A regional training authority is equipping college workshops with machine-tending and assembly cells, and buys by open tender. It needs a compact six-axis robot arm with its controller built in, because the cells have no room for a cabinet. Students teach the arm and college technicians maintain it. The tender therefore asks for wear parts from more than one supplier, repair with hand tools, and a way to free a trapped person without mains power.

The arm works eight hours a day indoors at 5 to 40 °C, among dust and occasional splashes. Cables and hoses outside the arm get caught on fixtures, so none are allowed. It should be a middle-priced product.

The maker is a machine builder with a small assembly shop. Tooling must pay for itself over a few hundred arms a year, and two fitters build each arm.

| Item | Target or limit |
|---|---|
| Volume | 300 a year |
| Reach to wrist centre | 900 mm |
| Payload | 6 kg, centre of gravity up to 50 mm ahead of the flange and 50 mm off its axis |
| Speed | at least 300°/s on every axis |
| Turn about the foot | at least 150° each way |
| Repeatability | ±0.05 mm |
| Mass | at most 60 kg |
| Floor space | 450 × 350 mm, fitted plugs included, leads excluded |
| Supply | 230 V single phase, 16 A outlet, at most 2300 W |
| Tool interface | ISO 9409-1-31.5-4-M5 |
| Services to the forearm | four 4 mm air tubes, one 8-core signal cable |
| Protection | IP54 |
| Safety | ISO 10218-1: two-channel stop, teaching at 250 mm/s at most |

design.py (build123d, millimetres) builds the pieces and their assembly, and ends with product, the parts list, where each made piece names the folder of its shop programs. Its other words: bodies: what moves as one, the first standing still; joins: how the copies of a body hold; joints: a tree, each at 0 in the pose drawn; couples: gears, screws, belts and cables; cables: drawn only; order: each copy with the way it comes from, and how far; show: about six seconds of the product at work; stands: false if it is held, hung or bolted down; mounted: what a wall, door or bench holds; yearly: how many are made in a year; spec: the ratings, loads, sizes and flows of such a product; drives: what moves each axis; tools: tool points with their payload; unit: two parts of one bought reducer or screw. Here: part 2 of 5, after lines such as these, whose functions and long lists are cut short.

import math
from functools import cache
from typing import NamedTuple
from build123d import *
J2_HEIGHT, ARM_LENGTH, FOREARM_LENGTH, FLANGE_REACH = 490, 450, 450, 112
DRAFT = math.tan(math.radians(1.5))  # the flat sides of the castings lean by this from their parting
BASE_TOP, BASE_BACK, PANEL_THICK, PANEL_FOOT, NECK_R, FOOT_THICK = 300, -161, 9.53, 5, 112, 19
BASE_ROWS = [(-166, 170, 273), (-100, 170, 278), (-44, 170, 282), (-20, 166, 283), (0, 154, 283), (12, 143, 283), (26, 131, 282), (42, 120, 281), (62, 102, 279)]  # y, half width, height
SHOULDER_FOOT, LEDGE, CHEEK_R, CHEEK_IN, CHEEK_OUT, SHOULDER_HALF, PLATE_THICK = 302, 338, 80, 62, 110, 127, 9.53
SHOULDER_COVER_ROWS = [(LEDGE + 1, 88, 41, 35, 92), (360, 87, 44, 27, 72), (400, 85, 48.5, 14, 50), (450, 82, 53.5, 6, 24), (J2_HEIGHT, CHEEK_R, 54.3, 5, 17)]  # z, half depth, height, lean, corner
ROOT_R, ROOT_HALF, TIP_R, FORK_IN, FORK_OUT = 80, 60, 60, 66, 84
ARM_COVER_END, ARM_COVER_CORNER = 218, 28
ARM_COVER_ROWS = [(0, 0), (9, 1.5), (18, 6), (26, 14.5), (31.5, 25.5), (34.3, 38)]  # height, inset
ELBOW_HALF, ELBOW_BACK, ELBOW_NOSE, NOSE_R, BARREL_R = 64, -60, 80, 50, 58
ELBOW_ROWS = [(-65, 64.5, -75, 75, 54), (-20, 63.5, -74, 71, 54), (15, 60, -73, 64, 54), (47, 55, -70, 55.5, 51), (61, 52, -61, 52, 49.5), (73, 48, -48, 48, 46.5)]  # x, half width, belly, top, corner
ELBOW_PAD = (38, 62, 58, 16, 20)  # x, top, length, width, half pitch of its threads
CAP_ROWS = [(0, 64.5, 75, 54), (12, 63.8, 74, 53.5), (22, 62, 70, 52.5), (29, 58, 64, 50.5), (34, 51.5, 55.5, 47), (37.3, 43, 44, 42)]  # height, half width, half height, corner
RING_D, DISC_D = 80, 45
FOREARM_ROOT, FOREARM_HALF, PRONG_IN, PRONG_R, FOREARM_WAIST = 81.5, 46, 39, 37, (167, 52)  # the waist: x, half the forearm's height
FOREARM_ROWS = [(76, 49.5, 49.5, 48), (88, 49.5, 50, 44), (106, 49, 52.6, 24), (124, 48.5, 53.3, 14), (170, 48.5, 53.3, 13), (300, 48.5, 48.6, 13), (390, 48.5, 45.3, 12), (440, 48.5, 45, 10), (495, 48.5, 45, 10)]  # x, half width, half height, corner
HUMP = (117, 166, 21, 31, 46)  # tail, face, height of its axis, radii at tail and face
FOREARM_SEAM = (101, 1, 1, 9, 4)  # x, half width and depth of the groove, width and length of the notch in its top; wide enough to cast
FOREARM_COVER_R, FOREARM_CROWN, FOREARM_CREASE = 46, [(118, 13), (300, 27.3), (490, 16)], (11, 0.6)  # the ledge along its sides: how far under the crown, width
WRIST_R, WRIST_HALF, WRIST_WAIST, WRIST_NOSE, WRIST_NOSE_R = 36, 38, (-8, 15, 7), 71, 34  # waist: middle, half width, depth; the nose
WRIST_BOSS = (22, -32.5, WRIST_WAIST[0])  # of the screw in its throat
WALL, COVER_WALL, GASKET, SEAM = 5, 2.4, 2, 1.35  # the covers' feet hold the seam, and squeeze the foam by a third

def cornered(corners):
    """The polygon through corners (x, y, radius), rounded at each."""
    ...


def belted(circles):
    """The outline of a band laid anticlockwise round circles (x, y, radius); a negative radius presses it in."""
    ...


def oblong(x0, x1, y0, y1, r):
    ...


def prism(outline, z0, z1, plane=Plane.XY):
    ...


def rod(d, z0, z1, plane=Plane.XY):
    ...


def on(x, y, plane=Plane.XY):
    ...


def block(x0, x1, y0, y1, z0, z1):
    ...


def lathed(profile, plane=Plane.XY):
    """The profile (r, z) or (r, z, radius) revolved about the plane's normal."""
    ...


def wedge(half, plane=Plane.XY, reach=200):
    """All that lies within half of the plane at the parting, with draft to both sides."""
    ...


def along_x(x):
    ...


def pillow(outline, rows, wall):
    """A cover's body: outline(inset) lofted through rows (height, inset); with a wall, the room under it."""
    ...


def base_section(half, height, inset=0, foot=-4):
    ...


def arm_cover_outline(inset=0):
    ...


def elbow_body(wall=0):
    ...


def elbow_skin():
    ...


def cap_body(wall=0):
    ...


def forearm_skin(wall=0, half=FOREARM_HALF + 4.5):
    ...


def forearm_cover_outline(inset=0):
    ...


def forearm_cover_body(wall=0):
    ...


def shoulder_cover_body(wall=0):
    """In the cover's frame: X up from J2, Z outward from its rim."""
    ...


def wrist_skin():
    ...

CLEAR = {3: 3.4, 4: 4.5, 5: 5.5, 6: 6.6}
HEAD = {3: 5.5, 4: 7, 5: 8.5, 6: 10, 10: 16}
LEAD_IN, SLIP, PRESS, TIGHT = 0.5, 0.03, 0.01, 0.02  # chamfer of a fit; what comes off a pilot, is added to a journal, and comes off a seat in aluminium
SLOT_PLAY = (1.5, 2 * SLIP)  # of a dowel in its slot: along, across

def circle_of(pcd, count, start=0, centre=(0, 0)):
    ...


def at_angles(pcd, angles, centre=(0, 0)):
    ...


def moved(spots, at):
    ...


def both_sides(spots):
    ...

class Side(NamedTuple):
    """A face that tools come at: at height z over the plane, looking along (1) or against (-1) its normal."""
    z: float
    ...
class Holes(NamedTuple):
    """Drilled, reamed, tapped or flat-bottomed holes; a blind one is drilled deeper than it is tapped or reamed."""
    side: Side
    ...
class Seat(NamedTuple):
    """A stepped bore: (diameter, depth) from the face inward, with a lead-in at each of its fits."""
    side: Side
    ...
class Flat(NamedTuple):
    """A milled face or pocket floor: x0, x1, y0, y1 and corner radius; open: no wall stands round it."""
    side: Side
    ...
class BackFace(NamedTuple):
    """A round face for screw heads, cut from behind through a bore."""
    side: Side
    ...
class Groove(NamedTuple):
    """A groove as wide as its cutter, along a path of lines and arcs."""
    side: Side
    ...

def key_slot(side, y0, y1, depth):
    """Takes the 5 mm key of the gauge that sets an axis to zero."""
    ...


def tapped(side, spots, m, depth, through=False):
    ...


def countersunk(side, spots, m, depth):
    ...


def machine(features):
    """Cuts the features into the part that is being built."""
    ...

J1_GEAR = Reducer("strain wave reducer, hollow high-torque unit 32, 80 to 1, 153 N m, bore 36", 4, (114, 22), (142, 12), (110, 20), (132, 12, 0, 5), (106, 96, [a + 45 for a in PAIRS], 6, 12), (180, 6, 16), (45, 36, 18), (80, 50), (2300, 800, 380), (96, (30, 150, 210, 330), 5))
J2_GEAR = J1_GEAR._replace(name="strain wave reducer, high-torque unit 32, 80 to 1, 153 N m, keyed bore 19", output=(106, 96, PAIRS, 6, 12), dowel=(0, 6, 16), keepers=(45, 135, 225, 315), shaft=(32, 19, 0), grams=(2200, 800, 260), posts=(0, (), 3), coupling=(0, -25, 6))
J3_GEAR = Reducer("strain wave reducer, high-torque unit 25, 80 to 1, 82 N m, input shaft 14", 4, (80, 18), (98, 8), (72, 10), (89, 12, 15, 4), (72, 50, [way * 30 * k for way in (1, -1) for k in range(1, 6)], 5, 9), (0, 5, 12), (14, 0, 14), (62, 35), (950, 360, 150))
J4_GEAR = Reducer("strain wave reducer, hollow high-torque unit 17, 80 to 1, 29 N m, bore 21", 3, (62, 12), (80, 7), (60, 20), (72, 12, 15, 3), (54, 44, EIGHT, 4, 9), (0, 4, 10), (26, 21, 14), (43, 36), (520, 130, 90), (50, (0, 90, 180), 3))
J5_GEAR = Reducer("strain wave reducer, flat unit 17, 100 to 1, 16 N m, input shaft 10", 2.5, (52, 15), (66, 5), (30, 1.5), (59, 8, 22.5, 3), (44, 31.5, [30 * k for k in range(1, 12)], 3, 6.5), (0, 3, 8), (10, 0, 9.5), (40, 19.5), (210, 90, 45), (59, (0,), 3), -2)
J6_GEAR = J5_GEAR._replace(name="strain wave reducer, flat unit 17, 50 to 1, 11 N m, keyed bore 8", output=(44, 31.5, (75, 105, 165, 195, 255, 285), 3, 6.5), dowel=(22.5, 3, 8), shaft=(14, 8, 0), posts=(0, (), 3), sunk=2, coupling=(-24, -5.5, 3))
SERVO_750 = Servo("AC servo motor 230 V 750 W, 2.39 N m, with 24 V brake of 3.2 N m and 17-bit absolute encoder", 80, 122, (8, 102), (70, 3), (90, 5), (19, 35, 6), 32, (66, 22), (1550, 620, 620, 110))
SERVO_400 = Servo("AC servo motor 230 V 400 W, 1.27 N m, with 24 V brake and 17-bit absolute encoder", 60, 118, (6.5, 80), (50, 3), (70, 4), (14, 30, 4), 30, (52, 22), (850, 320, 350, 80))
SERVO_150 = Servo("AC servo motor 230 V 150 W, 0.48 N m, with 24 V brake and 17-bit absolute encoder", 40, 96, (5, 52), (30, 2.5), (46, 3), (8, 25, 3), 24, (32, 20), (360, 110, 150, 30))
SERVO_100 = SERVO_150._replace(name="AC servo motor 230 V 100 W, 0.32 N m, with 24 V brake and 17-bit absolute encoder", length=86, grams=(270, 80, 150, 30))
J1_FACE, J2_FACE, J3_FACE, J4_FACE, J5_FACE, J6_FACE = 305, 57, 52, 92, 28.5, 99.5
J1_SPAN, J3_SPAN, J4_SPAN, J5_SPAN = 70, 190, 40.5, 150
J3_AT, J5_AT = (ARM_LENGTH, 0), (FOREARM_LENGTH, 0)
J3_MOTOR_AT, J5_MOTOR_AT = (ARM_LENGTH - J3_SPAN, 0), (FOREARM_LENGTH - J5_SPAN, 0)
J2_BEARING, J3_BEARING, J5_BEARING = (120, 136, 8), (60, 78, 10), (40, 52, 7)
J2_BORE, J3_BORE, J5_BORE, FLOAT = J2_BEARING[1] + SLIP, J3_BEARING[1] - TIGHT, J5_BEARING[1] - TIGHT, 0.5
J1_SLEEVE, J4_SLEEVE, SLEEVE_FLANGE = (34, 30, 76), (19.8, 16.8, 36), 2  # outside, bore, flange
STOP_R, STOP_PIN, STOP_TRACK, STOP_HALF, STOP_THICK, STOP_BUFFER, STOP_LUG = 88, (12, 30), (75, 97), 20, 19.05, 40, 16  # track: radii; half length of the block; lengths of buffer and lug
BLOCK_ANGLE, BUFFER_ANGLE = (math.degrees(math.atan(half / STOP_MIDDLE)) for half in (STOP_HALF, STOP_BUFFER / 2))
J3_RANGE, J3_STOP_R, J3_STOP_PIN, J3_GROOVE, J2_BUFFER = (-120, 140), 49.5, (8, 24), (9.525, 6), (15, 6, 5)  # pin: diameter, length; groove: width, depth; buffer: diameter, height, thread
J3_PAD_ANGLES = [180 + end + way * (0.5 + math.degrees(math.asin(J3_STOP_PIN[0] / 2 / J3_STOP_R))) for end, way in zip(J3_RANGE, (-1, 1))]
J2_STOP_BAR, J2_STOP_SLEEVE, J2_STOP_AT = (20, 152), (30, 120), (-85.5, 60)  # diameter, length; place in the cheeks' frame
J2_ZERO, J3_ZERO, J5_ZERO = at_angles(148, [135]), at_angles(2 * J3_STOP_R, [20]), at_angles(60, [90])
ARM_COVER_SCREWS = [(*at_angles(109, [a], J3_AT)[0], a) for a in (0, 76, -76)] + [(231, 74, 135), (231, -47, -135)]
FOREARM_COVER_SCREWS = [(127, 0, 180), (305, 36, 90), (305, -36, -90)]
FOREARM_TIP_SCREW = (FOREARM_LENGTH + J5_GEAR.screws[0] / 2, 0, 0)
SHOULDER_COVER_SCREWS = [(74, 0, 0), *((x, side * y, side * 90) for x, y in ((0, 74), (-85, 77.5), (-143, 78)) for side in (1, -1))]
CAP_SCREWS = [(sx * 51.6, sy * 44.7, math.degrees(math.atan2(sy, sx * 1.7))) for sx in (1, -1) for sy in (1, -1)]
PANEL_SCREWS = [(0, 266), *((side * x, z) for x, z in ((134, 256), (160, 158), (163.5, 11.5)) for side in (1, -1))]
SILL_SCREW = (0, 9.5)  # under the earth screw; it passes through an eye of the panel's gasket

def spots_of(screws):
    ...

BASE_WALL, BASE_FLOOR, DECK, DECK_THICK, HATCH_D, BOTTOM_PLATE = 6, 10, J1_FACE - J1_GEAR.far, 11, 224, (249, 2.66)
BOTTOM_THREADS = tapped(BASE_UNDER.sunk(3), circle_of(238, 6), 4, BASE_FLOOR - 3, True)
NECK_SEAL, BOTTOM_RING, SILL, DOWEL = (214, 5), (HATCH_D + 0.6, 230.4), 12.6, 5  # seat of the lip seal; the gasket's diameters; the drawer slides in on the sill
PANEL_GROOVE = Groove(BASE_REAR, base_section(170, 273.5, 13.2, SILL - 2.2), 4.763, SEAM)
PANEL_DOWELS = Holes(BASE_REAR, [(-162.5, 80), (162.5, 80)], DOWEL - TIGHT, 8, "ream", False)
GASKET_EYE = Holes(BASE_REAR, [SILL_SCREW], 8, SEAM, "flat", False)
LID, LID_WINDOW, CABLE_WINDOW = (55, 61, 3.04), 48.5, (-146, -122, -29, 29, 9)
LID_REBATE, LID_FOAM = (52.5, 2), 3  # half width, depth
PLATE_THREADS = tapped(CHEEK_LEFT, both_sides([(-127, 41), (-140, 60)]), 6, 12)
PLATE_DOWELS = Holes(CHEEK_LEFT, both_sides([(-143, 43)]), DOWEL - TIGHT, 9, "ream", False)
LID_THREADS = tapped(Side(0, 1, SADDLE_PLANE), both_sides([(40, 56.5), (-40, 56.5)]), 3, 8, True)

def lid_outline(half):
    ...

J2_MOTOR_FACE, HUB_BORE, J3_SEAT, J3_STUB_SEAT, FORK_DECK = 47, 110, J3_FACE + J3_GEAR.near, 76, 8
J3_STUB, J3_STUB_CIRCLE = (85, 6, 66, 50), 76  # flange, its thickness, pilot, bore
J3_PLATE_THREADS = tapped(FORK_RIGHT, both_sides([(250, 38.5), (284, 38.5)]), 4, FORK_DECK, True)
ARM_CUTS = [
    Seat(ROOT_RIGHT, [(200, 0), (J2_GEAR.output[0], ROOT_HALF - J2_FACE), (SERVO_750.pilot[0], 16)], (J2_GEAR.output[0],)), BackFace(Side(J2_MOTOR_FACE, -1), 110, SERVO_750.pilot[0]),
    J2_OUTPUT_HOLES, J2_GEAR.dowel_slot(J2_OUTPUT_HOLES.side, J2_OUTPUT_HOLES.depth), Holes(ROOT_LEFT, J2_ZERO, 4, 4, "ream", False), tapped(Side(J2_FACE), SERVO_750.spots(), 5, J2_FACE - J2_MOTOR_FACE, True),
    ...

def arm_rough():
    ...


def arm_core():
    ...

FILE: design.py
def make_upper_arm():
    with BuildPart() as part:
        add(arm_rough())
        add(arm_core(), mode=Mode.SUBTRACT)
        machine(ARM_CUTS)
    return part.part


# ---------------------------------------------------------------- elbow
ELBOW_HUB, J4_SEAT = 43, J4_FACE - J4_GEAR.far
ELBOW_RIGHT, ELBOW_LEFT, ELBOW_FRONT, ELBOW_REAR = Side(ELBOW_HALF), Side(-ELBOW_HALF, -1), Side(ELBOW_NOSE, 1, along_x(0)), Side(ELBOW_BACK, -1, along_x(0))
J3_OUTPUT_HOLES = Holes(Side(J3_FACE), J3_GEAR.output_spots(), CLEAR[5], J3_FACE - ELBOW_HUB)
ELBOW_EARTH_THREAD = tapped(Side(J3_FACE), at_angles(J3_GEAR.output[1], [180]), 4, J3_FACE - ELBOW_HUB, True)
J3_STOP_GROOVE = Groove(ELBOW_LEFT, Wire([Edge.make_three_point_arc(*at_angles(2 * J3_STOP_R, (J3_PAD_ANGLES[0], 180, J3_PAD_ANGLES[1])))]), *J3_GROOVE)
J4_THREADS = tapped(Side(J4_SEAT, 1, along_x(0)), J4_GEAR.flange_spots(), 3, 9, True)
CAP_THREADS = tapped(ELBOW_REAR, spots_of(CAP_SCREWS), 3, 8.5)
PAD_THREADS = tapped(Side(-ELBOW_PAD[1], -1, Plane.XZ), both_sides([(ELBOW_PAD[0], ELBOW_PAD[4])]), 4, 7)
DRAIN_THREAD = tapped(Side(3 - ELBOW_ROWS[3][2], 1, Plane.XZ), [(ELBOW_PAD[0], 0)], 4, 10, True)
ELBOW_CUTS = [
    *(Flat(side, (-68, 62, -62, 62, 0)) for side in (ELBOW_RIGHT, ELBOW_LEFT)),
    Seat(ELBOW_RIGHT, [(J3_GEAR.nose[0] + 2, 9), (J3_GEAR.output[0], ELBOW_HALF - J3_FACE), (40, 24)], (J3_GEAR.output[0],)), BackFace(Side(ELBOW_HUB, -1), 61, 40), J3_OUTPUT_HOLES,
    J3_GEAR.dowel_hole(J3_OUTPUT_HOLES.side, J3_OUTPUT_HOLES.depth), ELBOW_EARTH_THREAD,
    Seat(ELBOW_LEFT, [(J3_BORE, J3_BEARING[2] + 1), (J3_BEARING[1] - 6, 17)], (J3_BORE,)), J3_STOP_GROOVE, Holes(ELBOW_LEFT, J3_ZERO, 4, 6, "ream", False),
    Flat(ELBOW_FRONT, (-52, 52, -52, 52, 0)), Seat(ELBOW_FRONT, [(J4_GEAR.flange[0] + 1, ELBOW_NOSE - J4_SEAT), (J4_GEAR.tail[0], 20)], (J4_GEAR.tail[0],)), J4_THREADS, key_slot(ELBOW_FRONT, -58, -44, 5),
    Flat(ELBOW_REAR, (-67, 67, -77, 77, 0)), CAP_THREADS, PAD_THREADS, DRAIN_THREAD]


def between(x0, x1, reach=100):
    """From x0 to x1 at the parting, with draft to both sides."""
    return prism(cornered([(x0, 0, 0), (x0 + DRAFT * reach, -reach, 0), (x1 - DRAFT * reach, -reach, 0), (x1, 0, 0), (x1 - DRAFT * reach, reach, 0), (x0 + DRAFT * reach, reach, 0)]), -reach, reach)


@cache
def elbow_rough():
    return elbow_skin() & between(ELBOW_BACK - 3.5, ELBOW_NOSE + 3)


@cache
def elbow_core():
    with BuildPart() as core:
        add(elbow_body(WALL))
        add(rod(2 * (BARREL_R - WALL), WALL - ELBOW_HALF + 2, ELBOW_HALF - WALL - 2))
        add(block(J4_SEAT - 9, 99, -99, 99, -99, 99), mode=Mode.SUBTRACT)
        add(lathed([(0, ELBOW_HUB - 2), (42, ELBOW_HUB - 2, 4), (48, 70), (0, 70)]), mode=Mode.SUBTRACT)  # hub of the J3 reducer
        add(lathed([(0, -48), (43, -48, 3), (46, -53, 3), (BARREL_R, -53, 3), (BARREL_R + 2, -70), (0, -70)]), mode=Mode.SUBTRACT)  # hub of the support bearing and of the stop's groove
        add([lathed([(0, -70), (7, -70), (6.5, -44, 5), (0, -44)], on(x * 1.02, y * 1.02, along_x(0))) for x, y, _ in CAP_SCREWS], mode=Mode.SUBTRACT)
        add([rod(35, ELBOW_HUB - 4, 69), rod(J3_BEARING[1] - 11, -69, -45), rod(J4_GEAR.tail[0] - 5, J4_SEAT - 11, ELBOW_NOSE + 5, along_x(0))])
        add(lathed([(0, J3_FACE + 3), (33, J3_FACE + 3, 3), (38, 69), (0, 69)]))
    return core.part


def make_elbow():
    with BuildPart() as part:
        add(elbow_rough())
        add(elbow_core(), mode=Mode.SUBTRACT)
        machine(ELBOW_CUTS)
    return part.part


# ---------------------------------------------------------------- forearm
FOREARM_WALL, FOREARM_HUB, FOREARM_DECK, BULKHEAD, DRIVER_HOLE, J5_STUB = 4.5, 100, 6, 376, 52, (66, 5, 44, 32)
FOREARM_REAR, FOREARM_RIGHT, FOREARM_LEFT = Side(FOREARM_ROOT, -1, along_x(0)), Side(FOREARM_HALF), Side(-FOREARM_HALF, -1)
OUTLETS = Side(0, 1, Plane((HUMP[1], 54, 0), x_dir=(0, 0, -1), z_dir=(math.cos(math.radians(15)), math.sin(math.radians(15)), 0)))
J4_OUTPUT_HOLES = Holes(Side(J4_FACE, -1, along_x(0)), J4_GEAR.output_spots(), CLEAR[4], FOREARM_HUB - J4_FACE)
J5_THREADS = tapped(FOREARM_RIGHT, J5_GEAR.flange_spots(J5_AT), 3, FOREARM_HALF - PRONG_IN, True)
J5_PLATE_THREADS = tapped(FOREARM_RIGHT, both_sides([(J5_MOTOR_AT[0] + x, 19) for x in (-32, 32)]), 3, FOREARM_DECK, True)
J5_STUB_THREADS = tapped(FOREARM_LEFT, circle_of(J5_GEAR.screws[0], 4, 45, J5_AT), 3, FOREARM_HALF - PRONG_IN, True)
FOREARM_CLIP_THREAD, FOREARM_EARTH_THREAD = (tapped(FOREARM_LEFT, [(369, y)], 4, FOREARM_DECK, True) for y in (11, -18))
PRONG_STOCK, HUB_HOLE = 2.7, 32  # cast on inside each prong where the wrist runs, and faced off through its bore
FOREARM_COVER_THREADS = [tapped(side, spots_of(FOREARM_COVER_SCREWS), 3, 8) for side in (FOREARM_RIGHT, FOREARM_LEFT)]
AIR_THREADS = tapped(OUTLETS, [(x, 0) for x in (-20, -10.5, 10.5, 20)], 5, 6, True)
USER_THREAD = tapped(OUTLETS, [(0, 0)], 8, 6, True)
FOREARM_CUTS = [
    Flat(FOREARM_REAR, (-52, 52, -52, 52, 0)), Seat(FOREARM_REAR, [(J4_GEAR.nose[0] + 3, 8), (J4_GEAR.output[0], J4_FACE - FOREARM_ROOT), (J4_SLEEVE[2] + 0.2, J4_FACE + SLEEVE_FLANGE - FOREARM_ROOT), (HUB_HOLE, 21.5)], (J4_GEAR.output[0],)),
    BackFace(Side(FOREARM_HUB, 1, along_x(0)), 55, HUB_HOLE), J4_OUTPUT_HOLES, J4_GEAR.dowel_hole(J4_OUTPUT_HOLES.side, J4_OUTPUT_HOLES.depth), key_slot(FOREARM_REAR, -58, -44, 5),
    *(Flat(side, (119, 545, -56, 56, 50), 5, False) for side in (FOREARM_RIGHT, FOREARM_LEFT)),
    Seat(FOREARM_RIGHT, [(J5_GEAR.nose[0], 10.5)], (J5_GEAR.nose[0],), J5_AT), BackFace(Side(PRONG_IN, -1, on(*J5_AT)), 2 * PRONG_R + 2, J5_GEAR.nose[0]), J5_THREADS, J5_PLATE_THREADS,
    Seat(FOREARM_LEFT, [(J5_STUB[2], 10.5)], (J5_STUB[2],), J5_AT), BackFace(Side(-PRONG_IN, 1, on(*J5_AT)), 2 * PRONG_R + 2, J5_STUB[2]), J5_STUB_THREADS,
    Holes(FOREARM_LEFT, moved(J5_ZERO, J5_AT), 3, FOREARM_HALF - PRONG_IN, "ream"), FOREARM_CLIP_THREAD, FOREARM_EARTH_THREAD, *FOREARM_COVER_THREADS, AIR_THREADS, USER_THREAD]


@cache
def forearm_rough():
    x, half, depth, width, length = FOREARM_SEAM
    top, inner = FOREARM_ROWS[2][2], PRONG_IN - PRONG_STOCK
    with BuildPart() as rough:
        add(forearm_skin() & between(FOREARM_ROOT - 3, 520))
        add(block(x - half, x + half, -60, 60, -60, 60) - forearm_skin(depth), mode=Mode.SUBTRACT)
        with BuildSketch(Plane((x, top - 2, 0), x_dir=(0, 0, 1), z_dir=(0, 1, 0))):
            RectangleRounded(width, length, 1)
        extrude(amount=4, taper=-5, mode=Mode.SUBTRACT)
        for way in (1, -1):
            pad = cornered([(way * inner, 0, 0), *((way * z, side * 50, 0) for side, z in ((1, inner + 50 * DRAFT), (1, PRONG_IN + 2), (-1, PRONG_IN + 2), (-1, inner + 50 * DRAFT)))])
            add(prism(pad, FOREARM_LENGTH - 50, FOREARM_LENGTH + 50, along_x(0)) & rod(2 * PRONG_R - 1, -50, 50, on(*J5_AT)))
    return rough.part


@cache
def forearm_core():
    deck, x = FOREARM_HALF - FOREARM_DECK, J5_MOTOR_AT[0]
    with BuildPart() as core:
        add(forearm_skin(FOREARM_WALL, deck))
        add(block(FOREARM_HUB + 2, BULKHEAD, -99, 99, -99, 99), mode=Mode.INTERSECT)
        add([rod(10, way * (deck - 6), way * 50, on(x0, 1.05 * y)) for x0, y, _ in FOREARM_COVER_SCREWS for way in (1, -1)], mode=Mode.SUBTRACT)
        add([prism(oblong(140, 250, -29, 29, 12), deck - 2, 52), prism(oblong(x - 23, x + 23, -22, 22, 5), deck - 2, 52), prism(oblong(140, 360, -27, 27, 12), -52, 2 - deck)])
        add([rod(27, FOREARM_ROOT - 5, FOREARM_HUB + 3, along_x(0)), rod(DRIVER_HOLE, BULKHEAD - 1, 415, along_x(0))])
        add([rod(J5_GEAR.nose[0] - 5, 34, 52, on(*J5_AT)), rod(J5_STUB[2] - 5, -52, -34, on(*J5_AT))])
    return core.part


def make_forearm():
    with BuildPart() as part:
        add(forearm_rough())
        add(forearm_core(), mode=Mode.SUBTRACT)
        machine(FOREARM_CUTS)
    return part.part


# ---------------------------------------------------------------- wrist
WRIST_HUB, WRIST_ROOM, WRIST_BORE = 24, 49, 53
WRIST_RIGHT, WRIST_LEFT, WRIST_FRONT = Side(WRIST_HALF), Side(-WRIST_HALF, -1), Side(WRIST_NOSE, 1, along_x(0))
J5_OUTPUT_HOLES = Holes(Side(J5_FACE), J5_GEAR.output_spots(), CLEAR[3], J5_FACE - WRIST_HUB)
J6_THREADS = tapped(WRIST_FRONT, J6_GEAR.flange_spots(), 3, 8.5)
WRIST_SCREW_THREAD = tapped(Side(-WRIST_BOSS[1], 1, Plane.XZ), [WRIST_BOSS[::2]], 3, 11.5, True)
ENCODER_ROOM = Holes(WRIST_FRONT, [(0, 0)], SERVO_100.encoder[0] + 3, SERVO_100.length + 3.5, "flat", False)  # cut, so that the motor clears wherever the core lay
WRIST_CUTS = [
    *(Flat(side, (-38, 38, -38, 38, 0)) for side in (WRIST_RIGHT, WRIST_LEFT)),
    Seat(WRIST_RIGHT, [(J5_GEAR.nose[0] + 2, 7.5), (J5_GEAR.output[0], WRIST_HALF - J5_FACE), (24, 16.5)], (J5_GEAR.output[0],)), BackFace(Side(WRIST_HUB, -1), 40, 24, 2), J5_OUTPUT_HOLES, J5_GEAR.dowel_hole(J5_OUTPUT_HOLES.side, J5_OUTPUT_HOLES.depth),
    Seat(WRIST_LEFT, [(J5_BORE, J5_BEARING[2] + 0.5)], (J5_BORE,)), Holes(WRIST_LEFT, J5_ZERO, 3, 4, "ream", False),
    Flat(WRIST_FRONT, (-36, 36, -36, 36, 0)), Seat(WRIST_FRONT, [(WRIST_BORE, 13)], (WRIST_BORE,)), J6_THREADS, ENCODER_ROOM, key_slot(WRIST_FRONT, -42, -30, 5), WRIST_SCREW_THREAD]


@cache
def wrist_rough():
    return wrist_skin() & wedge(WRIST_HALF + 2.5) & between(-60, WRIST_NOSE + 2.5)


@cache
def wrist_core():
    with BuildPart() as core:
        add([rod(WRIST_ROOM - 1, 0, WRIST_NOSE + 4, along_x(0)), rod(WRIST_ROOM, -25, 25)])
        add(rod(56, WRIST_HUB - 1.5, 40), mode=Mode.SUBTRACT)
        add([rod(20, 20, 42), rod(J5_BEARING[1] - 6, -42, -20)])
    return core.part


def make_wrist():
    with BuildPart() as part:
        add(wrist_rough())
        add(wrist_core(), mode=Mode.SUBTRACT)
        machine(WRIST_CUTS)
    return part.part


# ---------------------------------------------------------------- moulded covers; each gives its outer body and the room under it
COVER_FOOT, FOOT_RIM, BOSS_RIM = 3.3, 0.5, 2.6  # under a screw's head; how far foot and boss reach beyond that head
ARM_COVER_HOLE = 3.6  # ISO 273 coarse, for the shrinkage of the long covers
# The moulds' gates (place on the rim, direction, width) are cut off flush with a small flat land in the seam
GATE_DEPTH, ARM_GATE, FOREARM_GATE = 2, (ARM_COVER_END, 12, 180, 9), (FOREARM_WAIST[0], FOREARM_COVER_R, 90, 7)
SHOULDER_GATE, CAP_GATE = (SHOULDER_COVER_ROWS[0][0] - J2_HEIGHT, 0, 180, 9), (CAP_ROWS[0][1], 0, 0, 10)


def gate_land(x, y, way, width):
    return Pos(x, y) * Rot(0, 0, way) * block(-1.5, 0, -width / 2, width / 2, 0, GATE_DEPTH)


def slot(x, y, way, width, z0, z1):
    """A screw's slot, open to the side, with its draft."""
    def outline(z):
        r = width / 2 + 0.02 * (z - z0)
        return Pos(x, y, z) * Rot(0, 0, way) * belted([(0, 0, r), (40, 0, r + 1)])
    return Solid.make_loft([outline(z0), outline(z1)], ruled=True)


def screwed(outer, room, screws, m, gate, raised=(), hole=None):
    """Slots, bosses, feet and holes for the screws; raised ones stand on a reducer's or stub's flange."""
    outer += gate_land(*gate)
    for screw in [*screws, *raised]:
        foot = (J5_GEAR.flange[1] - SEAM) * (screw in raised)
        outer -= slot(*screw, HEAD[m] + 1.6, foot + COVER_FOOT, 70)
        room -= slot(*screw, HEAD[m] + 2 * BOSS_RIM, foot, 70)
        if not foot:
            r = HEAD[m] / 2 + FOOT_RIM
            pad = lathed([(0, -SEAM), (r - 0.1, -SEAM), (r, 0.1), (0, 0.1)], on(*screw[:2]))
            outer, room = outer + pad, room - pad
        room += rod(hole or CLEAR[m], -SEAM - 0.2, foot + COVER_FOOT + 0.2, on(*screw[:2]))
    return outer, room


@cache
def arm_cover():
    return screwed(*(pillow(arm_cover_outline, ARM_COVER_ROWS, wall) for wall in (0, COVER_WALL)), ARM_COVER_SCREWS, 3, ARM_GATE, hole=ARM_COVER_HOLE)


def left_arm_cover():
    return [mirror(solid, Plane.XZ) for solid in arm_cover()]


@cache
def forearm_cover():
    return screwed(forearm_cover_body(), forearm_cover_body(COVER_WALL), FOREARM_COVER_SCREWS, 3, FOREARM_GATE, [FOREARM_TIP_SCREW])


@cache
def shoulder_cover():
    return screwed(shoulder_cover_body(), shoulder_cover_body(COVER_WALL + 0.4), SHOULDER_COVER_SCREWS, 4, SHOULDER_GATE)


CAP_TOP, RING_SEAT, LAMP_POSTS, LAMP_HEIGHT = CAP_ROWS[-1][0], 2, circle_of(90, 3, 90), 25  # the lamp board's place


@cache
def elbow_cap():
    outer, room = screwed(cap_body(), cap_body(COVER_WALL), CAP_SCREWS, 3, CAP_GATE)
    floor = CAP_TOP - RING_SEAT
    outer -= lathed([(0, floor), (RING_D / 2, floor), (RING_D / 2 + 0.15, CAP_TOP + 2), (0, CAP_TOP + 2)])
    room = room - lathed([(0, floor - 2), (RING_D / 2 + 0.5, floor - 2), (RING_D / 2 + 3, CAP_TOP), (0, CAP_TOP)]) + lathed([(0, floor - 3), (36.2, floor - 3), (36, floor + 0.2), (0, floor + 0.2)])
    for spot in LAMP_POSTS:
        room -= lathed([(1.2, LAMP_HEIGHT), (3, LAMP_HEIGHT), (3.25, CAP_TOP), (0, CAP_TOP), (0, LAMP_HEIGHT + 8.7), (1.12, LAMP_HEIGHT + 8.7)], on(*spot))
    return outer, room


def shell(outer, room):
    with BuildPart() as part:
        add(outer)
        add(room, mode=Mode.SUBTRACT)
    return part.part


def make_right_arm_cover():
    return shell(*arm_cover())


def make_left_arm_cover():
    return shell(*left_arm_cover())


def make_forearm_cover():
    return shell(*forearm_cover())


def make_shoulder_cover():
    return shell(*shoulder_cover())


def make_elbow_cap():
    return shell(*elbow_cap())


def cheek_outline(inset=0):
    x = LEDGE - J2_HEIGHT + 3.3
    return belted([(0, 0, CHEEK_R - inset), (x + inset, 85.5 - inset, 3), (x + inset, inset - 85.5, 3)])


def cap_outline(inset=0):
    _, a, b, r = CAP_ROWS[0]
    return oblong(inset - a, a - inset, inset - b, b - inset, r - inset)


def gasket(outline, screws, m):
    """A foam ring under a cover's rim, led round the inside of each screw's foot"""
    with BuildPart() as part:
        with BuildSketch():
            add(Face(outline(0.3), [outline(3.7)]))
            for rim, mode in ((BOSS_RIM + 0.5, Mode.ADD), (FOOT_RIM + 0.1, Mode.SUBTRACT)):
                add([Face(Pos(x, y) * Rot(0, 0, way) * slotted(10, 0, HEAD[m] + 2 * rim, 20)) for x, y, way in screws], mode=mode)
            add(Face(outline(0.3)), mode=Mode.INTERSECT)
        extrude(amount=GASKET)
    return part.part


def make_arm_gasket():
    return gasket(arm_cover_outline, ARM_COVER_SCREWS, 3)


def make_forearm_gasket():
    return gasket(forearm_cover_outline, FOREARM_COVER_SCREWS, 3)


def make_shoulder_gasket():
    return gasket(lambda inset: cheek_outline(inset + 0.7), SHOULDER_COVER_SCREWS, 4)


def make_cap_gasket():
    return gasket(cap_outline, CAP_SCREWS, 3)


def foam(face, thick=GASKET):
    """A plain ring in a rebate two thirds as deep"""
    with BuildPart() as part:
        with BuildSketch():
            add(face)
        extrude(amount=thick, dir=(0, 0, 1))
    return part.part


def make_panel_gasket():
    eye = Face(ring_of(GASKET_EYE.d - 0.8, *SILL_SCREW)) - Face(PANEL_GROOVE.path)
    return foam(PANEL_GROOVE.outline(0.4) + eye - Face(ring_of(CLEAR[3], *SILL_SCREW)))


def make_lid_gasket():
    return foam(Face(lid_outline(LID_REBATE[0] - 0.3), [lid_outline(LID_WINDOW + 0.2)]), LID_FOAM)


def make_bottom_gasket():
    return foam(Face(ring_of(BOTTOM_RING[1]), [ring_of(BOTTOM_RING[0])]))


# ---------------------------------------------------------------- turned pieces, each by its profile (r, z) and its holes
def turned(profile, holes=()):
    with BuildPart() as part:
        with BuildSketch(Plane.XZ):
            add(Face(cornered([(*p, 0)[:3] for p in profile])))
        revolve(axis=Axis.Z)
        machine(holes)
    return part.part


def journal(d, z0, z1):
    """A pilot's or journal's part of a profile, with a lead-in at its end z1."""
    return [(d / 2, z0), (d / 2, z1 - math.copysign(LEAD_IN, z1 - z0)), (d / 2 - LEAD_IN, z1)]


def stub_profile(stub, bearing, cheek, reach):
    """z = 0 is the flange's seat; the pilot fills the cheek, the bearing ends at reach."""
    flange, thick, pilot, bore = stub
    seat, shoulder = reach - bearing[2] - FLOAT, pilot / 2 - LEAD_IN - SLIP / 2
    return [(bore / 2, -thick, 2), (flange / 2 - 0.4, -thick), (flange / 2, 0.4 - thick), (flange / 2, 0), *journal(pilot - SLIP, 0, cheek), (shoulder, seat), *journal(bearing[0] - SLIP, seat, reach), (bore / 2, reach, 2)]


def sleeve_profile(sleeve, length):
    outside, bore, flange = sleeve
    return [(bore / 2, SLEEVE_FLANGE, 1.5), (flange / 2, SLEEVE_FLANGE), (flange / 2, 0), (outside / 2, 0), (outside / 2, -length), (bore / 2, -length, 0.8)]


# The stubs, sleeves and the J6 motor's plate
J3_BEARING_AT, J5_BEARING_AT = J3_BEARING[2] + 1 - ELBOW_HALF, J5_BEARING[2] + 0.5 - WRIST_HALF  # their inner faces

J3_STUB_PROFILE = stub_profile(J3_STUB, J3_BEARING, J3_STUB_SEAT - FORK_IN, J3_STUB_SEAT + J3_BEARING_AT)
J3_STUB_HOLES = [Holes(Side(-J3_STUB[1], -1), circle_of(J3_STUB_CIRCLE, 6), CLEAR[4], J3_STUB[1])]
J5_STUB_PROFILE = stub_profile(J5_STUB, J5_BEARING, FOREARM_HALF - PRONG_IN, FOREARM_HALF + J5_BEARING_AT)
J5_STUB_HOLES = [Holes(Side(-J5_STUB[1], -1), circle_of(J5_GEAR.screws[0], 4, 45), CLEAR[3], J5_STUB[1], counterbore=(6, 2)), tapped(Side(-J5_STUB[1], -1), [(J5_GEAR.screws[0] / 2, 0)], 3, J5_STUB[1], True), Holes(Side(-J5_STUB[1], -1), J5_ZERO, CLEAR[3], J5_STUB[1])]
J1_SLEEVE_LENGTH, J4_SLEEVE_LENGTH = 80, 63
J1_SLEEVE_PROFILE, J4_SLEEVE_PROFILE = sleeve_profile(J1_SLEEVE, J1_SLEEVE_LENGTH), sleeve_profile(J4_SLEEVE, J4_SLEEVE_LENGTH)
ADAPTER, ADAPTER_SPIGOT = J6_FACE - J6_GEAR.far - WRIST_NOSE, 2
ADAPTER_BORE = J6_GEAR.tail[0] / 2
ADAPTER_PROFILE = [(ADAPTER_BORE + LEAD_IN, ADAPTER), (WRIST_NOSE_R, ADAPTER), (WRIST_NOSE_R, 0), *journal(WRIST_BORE - SLIP, 0, -ADAPTER_SPIGOT), (ADAPTER_BORE + LEAD_IN, -ADAPTER_SPIGOT), (ADAPTER_BORE, LEAD_IN - ADAPTER_SPIGOT), (ADAPTER_BORE, ADAPTER - LEAD_IN)]
ADAPTER_HOLES = [Holes(Side(ADAPTER), J6_GEAR.flange_spots(), CLEAR[3], ADAPTER), tapped(Side(ADAPTER), SERVO_100.spots(), 3, ADAPTER + ADAPTER_SPIGOT, True)]

# Tool flange to ISO 9409-1-31.5-4-M5; z = 0 lies on the J6 output
TOOL_FACE, TOOL_CIRCLE, TOOL_PILOT, TOOL_RECESS, TOOL_STEP, TOOL_RIM = FLANGE_REACH - J6_FACE, 31.5, 40, 20, 6, 50
TOOL_PROFILE = [(0, TOOL_FACE - TOOL_STEP), (TOOL_RECESS / 2, TOOL_FACE - TOOL_STEP), (TOOL_RECESS / 2, TOOL_FACE - LEAD_IN), (TOOL_RECESS / 2 + LEAD_IN, TOOL_FACE), *journal(TOOL_PILOT - 0.02, TOOL_FACE - TOOL_STEP, TOOL_FACE)[::-1], (TOOL_RIM / 2 - 0.4, TOOL_FACE - TOOL_STEP), (TOOL_RIM / 2, TOOL_FACE - TOOL_STEP - 0.4), (TOOL_RIM / 2, -2), (J6_GEAR.output[0] / 2 + LEAD_IN, -2), (J6_GEAR.output[0] / 2, LEAD_IN - 2), (J6_GEAR.output[0] / 2, 0), (0, 0)]
TOOL_HOLES = [Holes(Side(TOOL_FACE), J6_GEAR.output_spots(), CLEAR[3], TOOL_FACE, counterbore=(6, 6)), J6_GEAR.dowel_hole(Side(TOOL_FACE), TOOL_FACE), tapped(Side(TOOL_FACE), circle_of(TOOL_CIRCLE, 4, 45), 5, 8), Holes(Side(TOOL_FACE), [(TOOL_CIRCLE / 2, 0)], 5, 7, "ream", False)]

# J2 cap; z = 0 lies on the reducer's flange
J2_BACK = J2_FACE + J2_GEAR.far
J2_CAP_RIM, J2_CAP_TOP, J2_CAP_EDGE, J2_CAP_ROOM = CHEEK_OUT + 0.2 - J2_BACK, SHOULDER_HALF - J2_BACK, 16, (J2_GEAR.tail[0] + 4, 27)
J2_CAP_PROFILE = [(0, J2_CAP_TOP), (CHEEK_R, J2_CAP_TOP, J2_CAP_EDGE), (CHEEK_R, J2_CAP_RIM), *journal(J2_GEAR.flange[0] + 0.9, J2_CAP_RIM, 0), (J2_CAP_ROOM[0] / 2, 0), (J2_CAP_ROOM[0] / 2, J2_CAP_ROOM[1], 1), (0, J2_CAP_ROOM[1])]
J2_CAP_HOLES = [Holes(Side(J2_CAP_TOP), J2_GEAR.flange_spots(), CLEAR[5], J2_CAP_TOP, counterbore=(9.5, 9))]

# Light ring; z = 0 lies on the cap's ledge, and its own ledge carries the centre disc
RING_PROFILE = [(DISC_D / 2, RING_SEAT), (RING_D / 2 - 0.1, RING_SEAT), (RING_D / 2 - 0.1, 0), (35.8, 0), (35.8, -2), (DISC_D / 2 - 4, -2), (DISC_D / 2 - 4, 0), (DISC_D / 2, 0)]


def make_j3_stub():
    return turned(J3_STUB_PROFILE, J3_STUB_HOLES)


def make_j5_stub():
    return turned(J5_STUB_PROFILE, J5_STUB_HOLES)


def make_j1_sleeve():
    return turned(J1_SLEEVE_PROFILE)


def make_j4_sleeve():
    return turned(J4_SLEEVE_PROFILE)


def make_j6_adapter():
    return turned(ADAPTER_PROFILE, ADAPTER_HOLES)


def make_tool_flange():
    return turned(TOOL_PROFILE, TOOL_HOLES)


def make_j2_cap():
    return turned(J2_CAP_PROFILE, J2_CAP_HOLES)


def make_light_ring():
    return turned(RING_PROFILE)


# ---------------------------------------------------------------- flat pieces: an outline, windows, and the holes drilled after cutting
class Plate(NamedTuple):
    outline: Wire
    thick: float
    windows: tuple = ()
    cuts: tuple = ()


def ring_of(d, x=0, y=0):
    return Wire.make_circle(d / 2, on(x, y))


def slotted(x, y, width, travel):
    return belted([(x - travel / 2, y, width / 2), (x + travel / 2, y, width / 2)])


def flat(plate):
    with BuildPart() as part:
        with BuildSketch():
            add(Face(plate.outline, list(plate.windows)))
        extrude(amount=plate.thick, dir=(0, 0, 1))
        machine(plate.cuts)
    return part.part


def motor_plate(servo, outline, thick, slots, m, *windows):
    """The motor's axis is its origin; it slides along x in its slots to tighten the belt"""
    return Plate(outline, thick, (ring_of(servo.pilot[0] + 0.2), *(slotted(x, y, CLEAR[m], 4) for x, y in slots), *windows), (tapped(Side(thick), servo.spots(), servo.screws[1], thick, True),))


J1_WINDOW = 42
J1_SLOTS = at_angles(J1_GEAR.posts[0], [a - 90 for a in J1_GEAR.posts[1]], (-J1_SPAN, 0))
J4_SLOTS = at_angles(J4_GEAR.posts[0], [a + 90 for a in J4_GEAR.posts[1]], (-J4_SPAN, 0))
J1_PLATE = motor_plate(SERVO_750, cornered([(-J1_SPAN - 34, -50, 8), (-20, -50, 8), (41, -38, 8), (41, 38, 8), (-20, 50, 8), (-J1_SPAN - 34, 50, 8)]), 6.35, J1_SLOTS, 5, ring_of(J1_WINDOW, -J1_SPAN))
J3_PLATE = motor_plate(SERVO_400, cornered([(-33, -28, 4), (-17, -45, 4), (33, -45, 4), (33, 45, 4), (-17, 45, 4), (-33, 28, 4)]), 6.35, [(x - J3_MOTOR_AT[0], y) for x, y in J3_PLATE_THREADS.spots], 4)
J4_PLATE = motor_plate(SERVO_150, cornered([(-J4_SPAN - 32, -9, 4), (-J4_SPAN - 6, -31, 6), (-J4_SPAN + 10, -31, 6), (20.5, -20.5, 4), (20.5, 20.5, 4), (-J4_SPAN + 10, 31, 6), (-J4_SPAN - 6, 31, 6), (-J4_SPAN - 32, 9, 4)]), 4.76, J4_SLOTS, 3, ring_of(J4_SLEEVE[0] + 5, -J4_SPAN))
J5_PLATE = motor_plate(SERVO_100, oblong(-39, 39, -26, 26, 5), 4.76, [(x - J5_MOTOR_AT[0], y) for x, y in J5_PLATE_THREADS.spots], 3)
BOTTOM = Plate(ring_of(BOTTOM_PLATE[0]), BOTTOM_PLATE[1], cuts=(countersunk(Side(BOTTOM_PLATE[1]), BOTTOM_THREADS.spots, 4, BOTTOM_PLATE[1]),))
SHOULDER_LID = Plate(oblong(-LID[0], LID[0], -LID[1], LID[1], 8), LID[2], cuts=(countersunk(Side(LID[2]), LID_THREADS.spots, 3, LID[2]),))
CENTRE_DISC = Plate(ring_of(DISC_D - 0.2), RING_SEAT)
STOP_CORNERS = [(r * math.tan(math.radians(BLOCK_ANGLE)), r) for r in STOP_TRACK]
STOP_BLOCK = Plate(cornered([(-STOP_CORNERS[0][0], STOP_TRACK[0], 2), (*STOP_CORNERS[0], 2), (*STOP_CORNERS[1], 2), (-STOP_CORNERS[1][0], STOP_TRACK[1], 2)]), STOP_THICK, cuts=(Holes(Side(STOP_THICK), [(0, STOP_R)], STOP_PIN[0] - TIGHT, STOP_THICK, "ream"),))

# The cheek plate; z = 0 is its outer face
CHEEK_INSIDE, CHEEK_CLIP = Side(PLATE_THICK), (-100, 22)
CHEEK_COVER_THREADS, CHEEK_CLIP_THREAD = (tapped(CHEEK_INSIDE, spots, 4, PLATE_THICK, True) for spots in (spots_of(SHOULDER_COVER_SCREWS), [CHEEK_CLIP]))
CHEEK_PLATE = Plate(cheek_outline(), PLATE_THICK, (ring_of(J2_BEARING[1] - 5), oblong(CABLE_WINDOW[0] + 1, *CABLE_WINDOW[1:])), (
    Seat(CHEEK_INSIDE, [(J2_BORE, J2_BEARING[2] + FLOAT)], (J2_BORE,)), Holes(CHEEK_INSIDE, PLATE_DOWELS.spots, DOWEL + TIGHT, PLATE_THICK, "ream"), Holes(CHEEK_INSIDE, J2_ZERO, 4, PLATE_THICK, "ream"), Holes(CHEEK_INSIDE, [J2_STOP_AT], J2_STOP_BAR[0] - TIGHT, PLATE_THICK, "ream"),
    CHEEK_COVER_THREADS, CHEEK_CLIP_THREAD, Holes(CHEEK_INSIDE, PLATE_THREADS.spots, CLEAR[6], PLATE_THICK)))

# The rear panel; z = 0 is its inner face
PANEL_OUTSIDE, PANEL_INSIDE = Side(PANEL_THICK), Side(0, -1)
BUTTON_AT, MAINS_AT, BATTERY_AT, PENDANT_AT, EARTH_AT = (-135, 230), (-135, 197), (125, 229.5), (125, 197), (0, 22.5)
AIR_PORTS = [(-109.5, 246 - 18 * k) for k in range(4)]
ROUND_SOCKETS, SOCKET_COLLAR = [(-70, 229), (-20, 229), (-45, 199)], 5
SERIAL_PLUGS, IO_SOCKETS, D_SUB_PITCH = [(18.5, 229), (18.5, 199)], [(75, 229), (75, 199)], 25  # DE-9, IEC 60807-3
MAINS_HOLES, BATTERY_LID_HOLES = (both_sides([(x, y), (-x, y)]) for x, y in ((11.5, 11.5), (21, 13)))
TRAY_SIZE, TRAY_UNDER, TRAY_SCREWS = (146, 144, 9.53), SILL + 0.2, (-135, -45, 45, 135)  # half width, depth, thickness
FILTER, RESISTOR, EARTH_STUDS = ((-15, 184), 52, 46, 29, 90), ((81, 156), 88, 36, 20, 0), [(-137, 168), (-60, 248), (-108, 152)]  # place, length, width, height, turn; clear of the boards' plugs
EAR = 6, 3.5  # of filter and resistor: from the body to the screw, thickness


def ears_of(unit):
    return at_angles(unit[1] + 2 * EAR[0], (unit[4], unit[4] + 180))


PANEL_HOLES, SILL_HOLE = countersunk(PANEL_OUTSIDE, PANEL_SCREWS, 4, PANEL_THICK), countersunk(PANEL_OUTSIDE, [SILL_SCREW], 3, PANEL_THICK)
TRAY_HOLES = Holes(PANEL_OUTSIDE, [(x, TRAY_UNDER + TRAY_SIZE[2] / 2) for x in TRAY_SCREWS], CLEAR[4], PANEL_THICK)
BUTTON_THREAD, AIR_PORT_THREADS, SOCKET_THREADS, PENDANT_THREAD, HOLDER_THREAD, EARTH_THREAD = (tapped(PANEL_OUTSIDE, spots, m, PANEL_THICK, True) for spots, m in (([BUTTON_AT], 16), (AIR_PORTS, 12), (ROUND_SOCKETS, 14), ([PENDANT_AT], 20), ([BATTERY_AT], 22), ([EARTH_AT], 4)))
MAINS_THREADS, BATTERY_LID_THREADS, JACK_THREADS = (tapped(PANEL_OUTSIDE, spots, 3, 7) for spots in (moved(MAINS_HOLES, MAINS_AT), moved(BATTERY_LID_HOLES, BATTERY_AT), [(x + way * D_SUB_PITCH / 2, y) for x, y in SERIAL_PLUGS + IO_SOCKETS for way in (1, -1)]))
EAR_THREADS, EARTH_STUD_THREAD = (tapped(PANEL_INSIDE, spots, 4, depth) for spots, depth in (([spot for unit in (FILTER, RESISTOR) for spot in moved(ears_of(unit), unit[0])], 5.6), (EARTH_STUDS, 6.3)))
# One dowel of the base enters a round hole and the other a slot, which takes up 0.75 either way in their pitch
(ROUND_DOWEL, SLOT_DOWEL), DOWEL_DEPTH, DOWEL_SLOT = PANEL_DOWELS.spots, 5, [DOWEL + play for play in SLOT_PLAY]
PANEL_FITS = (Holes(PANEL_INSIDE, [ROUND_DOWEL], DOWEL + TIGHT, DOWEL_DEPTH, "ream", False),
              Flat(PANEL_INSIDE.sunk(DOWEL_DEPTH), (*(middle + way * size / 2 for middle, size in zip(SLOT_DOWEL, DOWEL_SLOT) for way in (-1, 1)), 2), DOWEL_DEPTH + 1, False))
REAR_PANEL = Plate(base_section(BASE_ROWS[0][1], BASE_ROWS[0][2] + 0.5, foot=PANEL_FOOT), PANEL_THICK, (ring_of(18.5, *MAINS_AT), *(oblong(x - 9.5, x + 9.5, y - 5.5, y + 5.5, 2.5) for x, y in SERIAL_PLUGS + IO_SOCKETS)), (
    *PANEL_FITS, PANEL_HOLES, SILL_HOLE, TRAY_HOLES, BUTTON_THREAD, AIR_PORT_THREADS, SOCKET_THREADS, PENDANT_THREAD, HOLDER_THREAD, EARTH_THREAD, MAINS_THREADS, BATTERY_LID_THREADS, JACK_THREADS, EAR_THREADS, EARTH_STUD_THREAD))
BATTERY_LID = Plate(oblong(-25, 25, -17, 17, 2), 1.52, (*(ring_of(CLEAR[3], *spot) for spot in BATTERY_LID_HOLES), *(Pos(x, 3) * Rot(0, 0, 90) * slotted(0, 0, 5, 11) for x in (-15, 15))))
SIGN, RATING_AT, WARNING_AT, NOTICE_AT = 0.46, (89, 84.5), (-133, 150), (-133, 136)
RATING_PLATE, WARNING_PLATE, NOTICE_PLATE = (Plate(outline, SIGN) for outline in (oblong(-50, 50, -50, 50, 4), cornered([(-12.5, 0, 0.5), (12.5, 0, 0.5), (0, 21.5, 0.5)]), oblong(-18, 18, -10, 10, 0.5)))

# The drawer: a tray, and five upright plates that carry the boards. A fan stirs the air of the closed base past them; their milled edges, with paste, lead the rest of the heat by tray and panel to the casting
# The last plate stands so far off that the supply on its back is 55.6 from the power board: the bus capacitors are D30 x 50, 52 at most, and their vents need 3
RACK_AT, RACK_HEIGHT, RACK_THICK, RACK_SCREWS = (-142, -94, -46, 2, 104), 108, 6.35, (-25, 25)
BOARD_SIZE, BOARD_THICK, BOARD_GAP, BOARD_HOLES = (140, 100), 2, 8, [(-34, 30), (34, 30), (-62, -43), (62, -43)]
# The modules' package is SDIP-25L: its two screw slots lie off its middle, toward the row of signal pins, which faces the middle of the board
MODULES, MODULE_SIZE, MODULE_PITCH, MODULE_OFFSET, MODULE_ROWS, ACCESS_HOLE = [(-38, -12), (38, -12)], (22, 44.4, 5.4), 39.3, 0.85, 25.2, 7
MODULE_HOLES = [(x - math.copysign(MODULE_OFFSET, x), y + way * MODULE_PITCH / 2) for x, y in MODULES for way in (1, -1)]
SUPPLY_SIZE, SUPPLY_THREAD, SUPPLY_HOLES = (129, 97, 30), 4.5, both_sides([(52.5, 38.5), (-52.5, 38.5)])
SUPPLY_PORTS = {"mains": (19, 14), "minus": (0, 10), "24 V": (-19, 6.5)}  # place in its row of terminals, which has each output pole twice; how far from the plate the wire rises
RACK_FACE = Side(RACK_THICK)
POST_THREADS, MODULE_THREADS = (tapped(RACK_FACE, spots, 3, RACK_THICK, True) for spots in (BOARD_HOLES, MODULE_HOLES))
SUPPLY_SCREW_HOLES = Holes(RACK_FACE, SUPPLY_HOLES, CLEAR[3], RACK_THICK)
RACK_EARTH_THREAD = tapped(Side(0, -1), [(-60, 44)], 4, RACK_THICK, True)
FAN, FAN_PITCH, FAN_AT = (80, 25), 71.5, -72
CHOKE, CHOKE_AT, CHOKE_HOLES, CHOKE_FOOT = (78, 56, 68), (69, 176), both_sides([(28, 23), (-28, 23)]), 2  # it stands on a tongue of the tray
FAN_THREADS = tapped(Side(-TRAY_SIZE[1], -1, Plane.XZ), [(FAN_AT + way * FAN_PITCH / 2, TRAY_SIZE[2] / 2) for way in (1, -1)], 4, 12)
CHOKE_THREADS = tapped(Side(TRAY_SIZE[2]), moved(CHOKE_HOLES, CHOKE_AT), 4, TRAY_SIZE[2], True)
RACK_HOLES = countersunk(Side(0, -1), [(x + RACK_THICK / 2, TRAY_SIZE[1] / 2 + y) for x in RACK_AT for y in RACK_SCREWS], 3, TRAY_SIZE[2])


def heat_plate_outline(stock=0):
    x, y = TRAY_SIZE[1] / 2, RACK_HEIGHT / 2
    return cornered([(-x, -y - stock, 0), (x, -y - stock, 0), (x, y, 2), (-x, y, 2)])


def tray_outline(stock=0):
    (half, depth, _), left, right, front = TRAY_SIZE, CHOKE_AT[0] - CHOKE[0] / 2, CHOKE_AT[0] + CHOKE[0] / 2, CHOKE_AT[1] + CHOKE[1] / 2
    return cornered([(-half, -stock, 0), (half, -stock, 0), (half, depth, 3), (right, depth, 3), (right, front, 3), (left, front, 3), (left, depth, 3), (-half, depth, 3)])


HEAT_PLATE = Plate(heat_plate_outline(), RACK_THICK, cuts=(
    POST_THREADS, MODULE_THREADS, SUPPLY_SCREW_HOLES, RACK_EARTH_THREAD, tapped(Side(RACK_HEIGHT / 2, 1, Plane.XZ), [(x, RACK_THICK / 2) for x in RACK_SCREWS], 3, 12)))
TRAY = Plate(tray_outline(), TRAY_SIZE[2], cuts=(
    RACK_HOLES, CHOKE_THREADS, FAN_THREADS, tapped(Side(0, 1, Plane.XZ), [(x, TRAY_SIZE[2] / 2) for x in TRAY_SCREWS], 4, 12)))


def rack_board(*access):
    return Plate(oblong(-BOARD_SIZE[0] / 2, BOARD_SIZE[0] / 2, -BOARD_SIZE[1] / 2, BOARD_SIZE[1] / 2, 2), BOARD_THICK, (*(ring_of(3.2, *spot) for spot in BOARD_HOLES), *(ring_of(ACCESS_HOLE, *spot) for spot in access)))


# The boards, and where their cables end
BRIDGE_AT, BRIDGE_SIZE, BRIDGE_PINS, BRIDGE_ROW = MODULE_HOLES[1], (30, 20, 4.6), (-12.5, -2.5, 5, 12.5), 17
FUSE_PEG = Holes(Side(BOARD_THICK), [(-60, 19.5)], 2.7, BOARD_THICK)
BRIDGE_HOLES = Holes(Side(BOARD_THICK), moved([(x, BRIDGE_ROW) for x in BRIDGE_PINS], BRIDGE_AT), 1.5, BOARD_THICK)
DRIVE_BOARD, POWER_BOARD, CONTROL_BOARD = rack_board(*MODULE_HOLES), rack_board(BRIDGE_AT)._replace(cuts=(BRIDGE_HOLES, FUSE_PEG)), rack_board()
LAMP_BOARD, LAMP_PORT = Plate(ring_of(98), 1.6, tuple(ring_of(3.2, *spot) for spot in LAMP_POSTS)), (0, 18)
DRIVE_PORTS = {"motor A": -39, "encoder A": -16.3, "link": 0, "encoder B": 16.3, "motor B": 39, "bus": 62}  # along the top edge; a motor's terminal has six poles: phases, earth and brake
POWER_PORTS = {"mains": -60, "supply": -41, "link": -17, "resistor": 14, "bus 1": 30, "bus 2": 46, "bus 3": 62}
CONTROL_PORTS = {name: (x, y) for y, row in ((43, {"serial 1": -54, "serial 2": -36, "inputs": -14, "outputs": 12, "network": 36, "belt": 56}), (20, {"button": -58, "battery": -48, "lamp": -38, "power": -24, "link 1": -4, "link 2": 17.5, "link 3": 39, "24 V": 56}),
                                                (10, {"pendant": -52.5, "resistor": -24, "fan": 60}), (2, {"cell": -53, "release": 27})) for name, x in row.items()}
XH_PITCH = 2.5  # of the JST XH and XA headers for lamp, fan, button and battery; the battery's has three poles, the middle one empty


def make_j1_motor_plate():
    return flat(J1_PLATE)


def make_j3_motor_plate():
    return flat(J3_PLATE)


def make_j4_motor_plate():
    return flat(J4_PLATE)


def make_j5_motor_plate():
    return flat(J5_PLATE)


def make_bottom_plate():
    return flat(BOTTOM)


def make_j1_stop_block():
    return flat(STOP_BLOCK)


def make_shoulder_lid():
    return flat(SHOULDER_LID)


def make_centre_disc():
    return flat(CENTRE_DISC)


def make_cheek_plate():
    return flat(CHEEK_PLATE)


def make_rear_panel():
    return flat(REAR_PANEL)


def make_battery_lid():
    return flat(BATTERY_LID)


def make_rating_plate():
    return flat(RATING_PLATE)


def make_warning_plate():
    return flat(WARNING_PLATE)


def make_notice_plate():
    return flat(NOTICE_PLATE)


def make_tray():
    return flat(TRAY)


def make_heat_plate():
    return flat(HEAT_PLATE)


def make_drive_board():
    return flat(DRIVE_BOARD)


def make_power_board():
    return flat(POWER_BOARD)


def make_control_board():
    return flat(CONTROL_BOARD)


def make_lamp_board():
    return flat(LAMP_BOARD)


# ---------------------------------------------------------------- bought reducers, motors, belts and bearings
GAP = 0.1  # between the moving parts of one unit
KEYS = {8: (3, 1.2), 10: (3, 1.2), 14: (5, 2), 19: (6, 2.5), 26: (4, 1.5), 45: (6, 1.5)}  # by shaft: the key's width and height
NOSE, PLUG, BARB, SET_SCREW = 5, (13, 3), (2, 4, 0.5), 3  # height of a motor's socket; lengths of its plug and of that's cable clamp; the latch's barb: from, to, height


def key(d, z0, z1, play=0):
    width, height = KEYS[d]
    return block(d / 2 - 1.5, d / 2 + height + 10 * play, -width / 2 - play, width / 2 + play, z0, z1)


def race(gear, gap):
    """The output's outside, from its face down, with the track of the crossed rollers."""
    r, middle = (gear.output[0] - SLIP) / 2 + gap, -(gear.lip + gear.hub) / 2
    return [(r, middle + 1.5), (r + 1.5, middle), (r, middle - 1.5), (r, -gear.hub - gap), (gear.cup[0] / 2 + gap, -gear.hub - gap), (gear.cup[0] / 2 + gap, -gear.cup[1] - 5 * gap)]


def make_circular_spline(gear):
    inside, bore = race(gear, GAP), gear.shaft[0] / 2 + GAP
    outside = [*journal(gear.nose[0] - SLIP, -gear.near, -gear.lip)[::-1], (gear.flange[0] / 2, -gear.near), (gear.flange[0] / 2, -gear.far), *journal(gear.tail[0] - SLIP, -gear.far, -gear.length)]
    holes = Holes(Side(-gear.far, -1) if gear.sunk < 0 else Side(-gear.near), gear.flange_spots(), CLEAR[gear.screws[3]], gear.flange[1], counterbore=(6, abs(gear.sunk)) if gear.sunk else ())
    return turned([(inside[0][0], -gear.lip), *outside, (bore, -gear.length), (bore, inside[-1][1]), *inside[::-1]], [holes, gear.post_threads(), gear.keeper_holes()])


def make_flexspline(gear):
    outside, bore, r = race(gear, 0), gear.shaft[0] / 2 + GAP, gear.cup[0] / 2 - 0.8
    return turned([(bore, 0), *journal(gear.output[0] - SLIP, -gear.lip, 0)[:0:-1], *outside, (r, -gear.cup[1]), (r, -gear.hub), (bore, -gear.hub)], [gear.output_threads(), gear.dowel_seat()])


def make_wave_generator(gear):
    (d, bore, beyond), (cup, rim) = gear.shaft, gear.cup
    r, cam, end = (d - 0.02) / 2, cup / 2 - 0.8 - GAP, -gear.length - beyond
    with BuildPart() as part:
        add(lathed([(0, -1), (r, -1), (r, cup / 6 - rim), (cam, cup / 6 - rim), (cam, -rim), *journal(2 * r, -rim, end), (0, end)]))
        if gear.coupling:
            mouth, floor, m = gear.coupling
            seat = floor + math.copysign(m, floor - mouth)
            add([rod(bore, mouth, floor), key(bore, mouth, floor, 0.01), rod(CLEAR[m], floor, seat), rod(HEAD[m] + 2, seat, -gear.length - mouth)], mode=Mode.SUBTRACT)
        else:
            add(key(d, end + 1, -gear.length - 1))
            if bore:
                Hole(bore / 2)
    return part.part


def motor_section(servo, z0, z1):
    half, corner = servo.side / 2, servo.side / 2 - 0.5
    return prism(oblong(-half, half, -half, half, 0), z0, z1) & Rot(0, 0, 45) * prism(oblong(-corner, corner, -corner, corner, 0), z0, z1)


def motor_steps(servo):
    """Where stator, brake and encoder end."""
    brake = servo.encoder[1] - servo.length
    return brake + servo.brake, brake, -servo.length


def motor_rotor(servo, gap=0):
    stator, brake, end = motor_steps(servo)
    r, drum, disc, (d, length, _) = (servo.shaft[0] - 0.02) / 2 + gap, 0.27 * servo.side + gap, 0.36 * servo.side + gap, servo.shaft
    rings = [(drum, -servo.flange[0] - 5 + gap, stator + 5 - gap), (disc, brake + 7 + gap, brake + 4 - gap), (disc - 4, end + 7 + gap, end + 6 - gap)]  # magnets, brake disc, code disc
    return lathed([(0, length), *journal(2 * r, 0, length)[:0:-1], *(p for big, z0, z1 in rings for p in ((r, z0), (big, z0), (big, z1), (r, z1))), (r, end + 4 - gap), (0, end + 4 - gap)])


def make_stator(servo):
    with BuildPart() as part:
        with BuildSketch():
            Rectangle(servo.side, servo.side)
            Circle(servo.flange[1] / 2, mode=Mode.INTERSECT)
        extrude(amount=-servo.flange[0])
        add([motor_section(servo, motor_steps(servo)[0], -servo.flange[0]), lathed([(0, 0), *journal(servo.pilot[0] - SLIP, 0, servo.pilot[1]), (0, servo.pilot[1])])])
        add(motor_rotor(servo, GAP), mode=Mode.SUBTRACT)
        machine([servo.flange_holes()])
    return part.part


def make_rotor(servo):
    with BuildPart() as part:
        add([motor_rotor(servo), key(servo.shaft[0], servo.pilot[1] + 3, servo.shaft[1] - 1)])
        machine([servo.end_thread()])
    return part.part


def make_brake(servo):
    with BuildPart() as part:
        add(motor_section(servo, *motor_steps(servo)[1::-1]))
        add(motor_rotor(servo, GAP), mode=Mode.SUBTRACT)
    return part.part
